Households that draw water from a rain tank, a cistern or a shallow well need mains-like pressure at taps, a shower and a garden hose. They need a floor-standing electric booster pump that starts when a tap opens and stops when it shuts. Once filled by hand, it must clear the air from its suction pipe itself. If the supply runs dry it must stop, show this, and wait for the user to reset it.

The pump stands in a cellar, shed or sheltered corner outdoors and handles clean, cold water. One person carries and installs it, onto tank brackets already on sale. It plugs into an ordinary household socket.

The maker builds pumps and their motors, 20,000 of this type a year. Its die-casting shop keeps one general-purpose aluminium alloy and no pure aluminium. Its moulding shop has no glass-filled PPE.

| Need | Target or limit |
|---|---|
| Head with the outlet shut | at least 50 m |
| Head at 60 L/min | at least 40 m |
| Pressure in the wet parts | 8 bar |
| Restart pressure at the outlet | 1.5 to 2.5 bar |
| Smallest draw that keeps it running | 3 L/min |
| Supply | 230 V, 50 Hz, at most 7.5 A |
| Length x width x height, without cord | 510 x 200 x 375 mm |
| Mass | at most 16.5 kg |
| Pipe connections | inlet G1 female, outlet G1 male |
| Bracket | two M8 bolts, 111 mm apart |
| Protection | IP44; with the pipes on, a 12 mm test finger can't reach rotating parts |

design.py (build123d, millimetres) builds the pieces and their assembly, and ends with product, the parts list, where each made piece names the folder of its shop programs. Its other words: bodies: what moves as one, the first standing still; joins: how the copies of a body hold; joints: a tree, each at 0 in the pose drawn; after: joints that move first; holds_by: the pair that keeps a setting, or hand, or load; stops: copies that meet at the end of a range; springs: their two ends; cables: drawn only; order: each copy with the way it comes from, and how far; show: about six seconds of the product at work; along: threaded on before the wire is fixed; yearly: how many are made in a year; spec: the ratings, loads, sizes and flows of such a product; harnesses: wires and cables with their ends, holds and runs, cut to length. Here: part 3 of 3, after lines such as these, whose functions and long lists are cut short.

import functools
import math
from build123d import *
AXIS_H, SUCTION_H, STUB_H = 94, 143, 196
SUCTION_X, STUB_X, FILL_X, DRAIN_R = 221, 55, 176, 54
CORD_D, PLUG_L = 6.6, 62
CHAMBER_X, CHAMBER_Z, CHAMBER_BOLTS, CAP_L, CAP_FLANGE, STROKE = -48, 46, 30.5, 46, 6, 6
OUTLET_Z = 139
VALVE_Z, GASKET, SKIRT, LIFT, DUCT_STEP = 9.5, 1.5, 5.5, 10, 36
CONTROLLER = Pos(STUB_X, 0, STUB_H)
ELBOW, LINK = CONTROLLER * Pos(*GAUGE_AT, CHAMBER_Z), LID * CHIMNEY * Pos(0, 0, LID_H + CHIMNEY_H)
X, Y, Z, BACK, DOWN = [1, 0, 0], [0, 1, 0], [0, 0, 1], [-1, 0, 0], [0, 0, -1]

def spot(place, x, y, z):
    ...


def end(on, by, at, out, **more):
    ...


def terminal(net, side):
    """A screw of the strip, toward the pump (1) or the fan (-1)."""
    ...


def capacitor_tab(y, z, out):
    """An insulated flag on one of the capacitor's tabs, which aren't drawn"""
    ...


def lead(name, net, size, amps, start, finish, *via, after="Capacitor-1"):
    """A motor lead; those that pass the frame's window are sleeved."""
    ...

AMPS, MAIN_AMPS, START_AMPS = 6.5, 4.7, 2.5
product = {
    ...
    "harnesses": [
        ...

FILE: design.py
        {"name": "Controller link", "after": "Capacitor-1",
         "ends": {"board": {"board": "Board-1", "ref": "J1", "after": "Board screw-1"}, "l": terminal("L", 1), "n": terminal("N", 1), "m": terminal("M", -1),
                  "capacitor": capacitor_tab(8, 8, Y),
                  "upper": {"by": "strip", "at": spot(LINK, 0, 0, 28), "along": Z}, "lower": {"by": "strip", "at": spot(LINK, 0, 0, -13), "along": DOWN}},
         "holds": {"y": {"at": [-108, 6, 203], "along": BACK}, "gland": {"by": "Cable gland-2", "at": spot(LINK, 0, 0, 12), "along": Z, "after": "Cable gland-2"}},
         "runs": [["upper", 40, "board"], ["lower", 25, "gland", 16, "upper"], ["y", 27, "lower"], ["l", 70, [-78, 26, 188], "y"], ["n", 65, [-78, 16, 188], "y"],
                  ["m", 70, [-106, 34, 186], [-92, 22, 200], "y"], ["n", 40, "capacitor"]],
         "cables": [{"kind": "3x1 cable H05RN-F", "d": CORD_D, "from": "lower", "to": "upper",
                     "cores": [["N", "1", "1", "blue", 0.1], ["L", "2", "2", "brown", AMPS], ["M", "3", "3", "black", AMPS]]}],
         "wires": [*[[net, a, b, f"1 mm2 {colour}", amps] for pin, (net, colour, amps) in enumerate((("N", "blue", 0.1), ("L", "brown", AMPS), ("M", "black", AMPS)), 1)
                     for a, b in ((f"{net.lower()}.1", f"lower.{pin}"), (f"upper.{pin}", f"board.{pin}"))],
                   ["N", "n.1", "capacitor.1", "0.75 mm2 blue", AMPS]]},
        # The relay feeds both windings through the protector; the start winding returns through the capacitor.
        lead("Protector lead", "M", "0.75 mm2 black silicone", AMPS, end("Thermal protector-1", "lead", [-60, 0, 145.5], Z), terminal("M", 1), 65, [-60, 6, 166]),
        lead("Main lead", "N", "AWG20 blue silicone", MAIN_AMPS, end("Main winding-1", "lead", [-60, -7, 141.5], Z), capacitor_tab(8, 0, Y), 45, [-60, -7, 160]),
        lead("Start lead", "START", "AWG20 red silicone", START_AMPS, end("Start winding-1", "lead", [-39, -9, 128.6], [0.6, 0, 0.8]), capacitor_tab(-8, 4, DOWN),
             78, [-36, -12, 140], [-48, -13, 143], [-60, -13, 154]),
        lead("Main common", "COMMON", "AWG20 white silicone", MAIN_AMPS, end("Thermal protector-1", "lead", [-52, 3.5, 143.8], Y),
             end("Main winding-1", "lead", [-52, 22, 136.7], [0, -0.6, 0.8]), 22, after="Thermal protector-1"),
        lead("Start common", "COMMON", "AWG20 white silicone", START_AMPS, end("Thermal protector-1", "lead", [-45, 0, 143.8], X),
             end("Start winding-1", "lead", [-39, 0, 129.8], [0.6, 0, 0.8]), 23, after="Thermal protector-1"),
    ],
    "spec": {
        "volts": 230, "watts": 1480, "ip": 44, "size": [462, None, 335], "grams": 14600,
        "mates": [["Suction socket-1", "G1 port"], ["Outlet fitting-1", "G1 male"]],
        "loads": [{"in": "Casing-1", "bar": 8}, {"in": "Water body-1", "bar": 8}, {"joint": "shaft", "newton_metres": 3.4}],
        "flows": [{"of": "water", "bar": 8, "in": [SUCTION_X - 5, 0, SUCTION_H], "out": spot(CONTROLLER, 0, 0, OUTLET_Z - 5),
                   "open": {"check valve": LIFT}, "shut": {"check valve": 0}, "bore": 18}],
    },
    "show": [{"move": {"reset": 0.25}, "seconds": 0.3}, {"light": True, "seconds": 0.3},
             {"move": {"reset": 0, "shaft": 720, "check valve": LIFT, "gauge": 35}, "seconds": 1.5, "steady": True},
             {"move": {"shaft": 2160, "pressure": STROKE, "gauge": 110}, "seconds": 3, "steady": True},
             {"move": {"shaft": 2520, "check valve": 0, "gauge": 157}, "seconds": 1}],
}
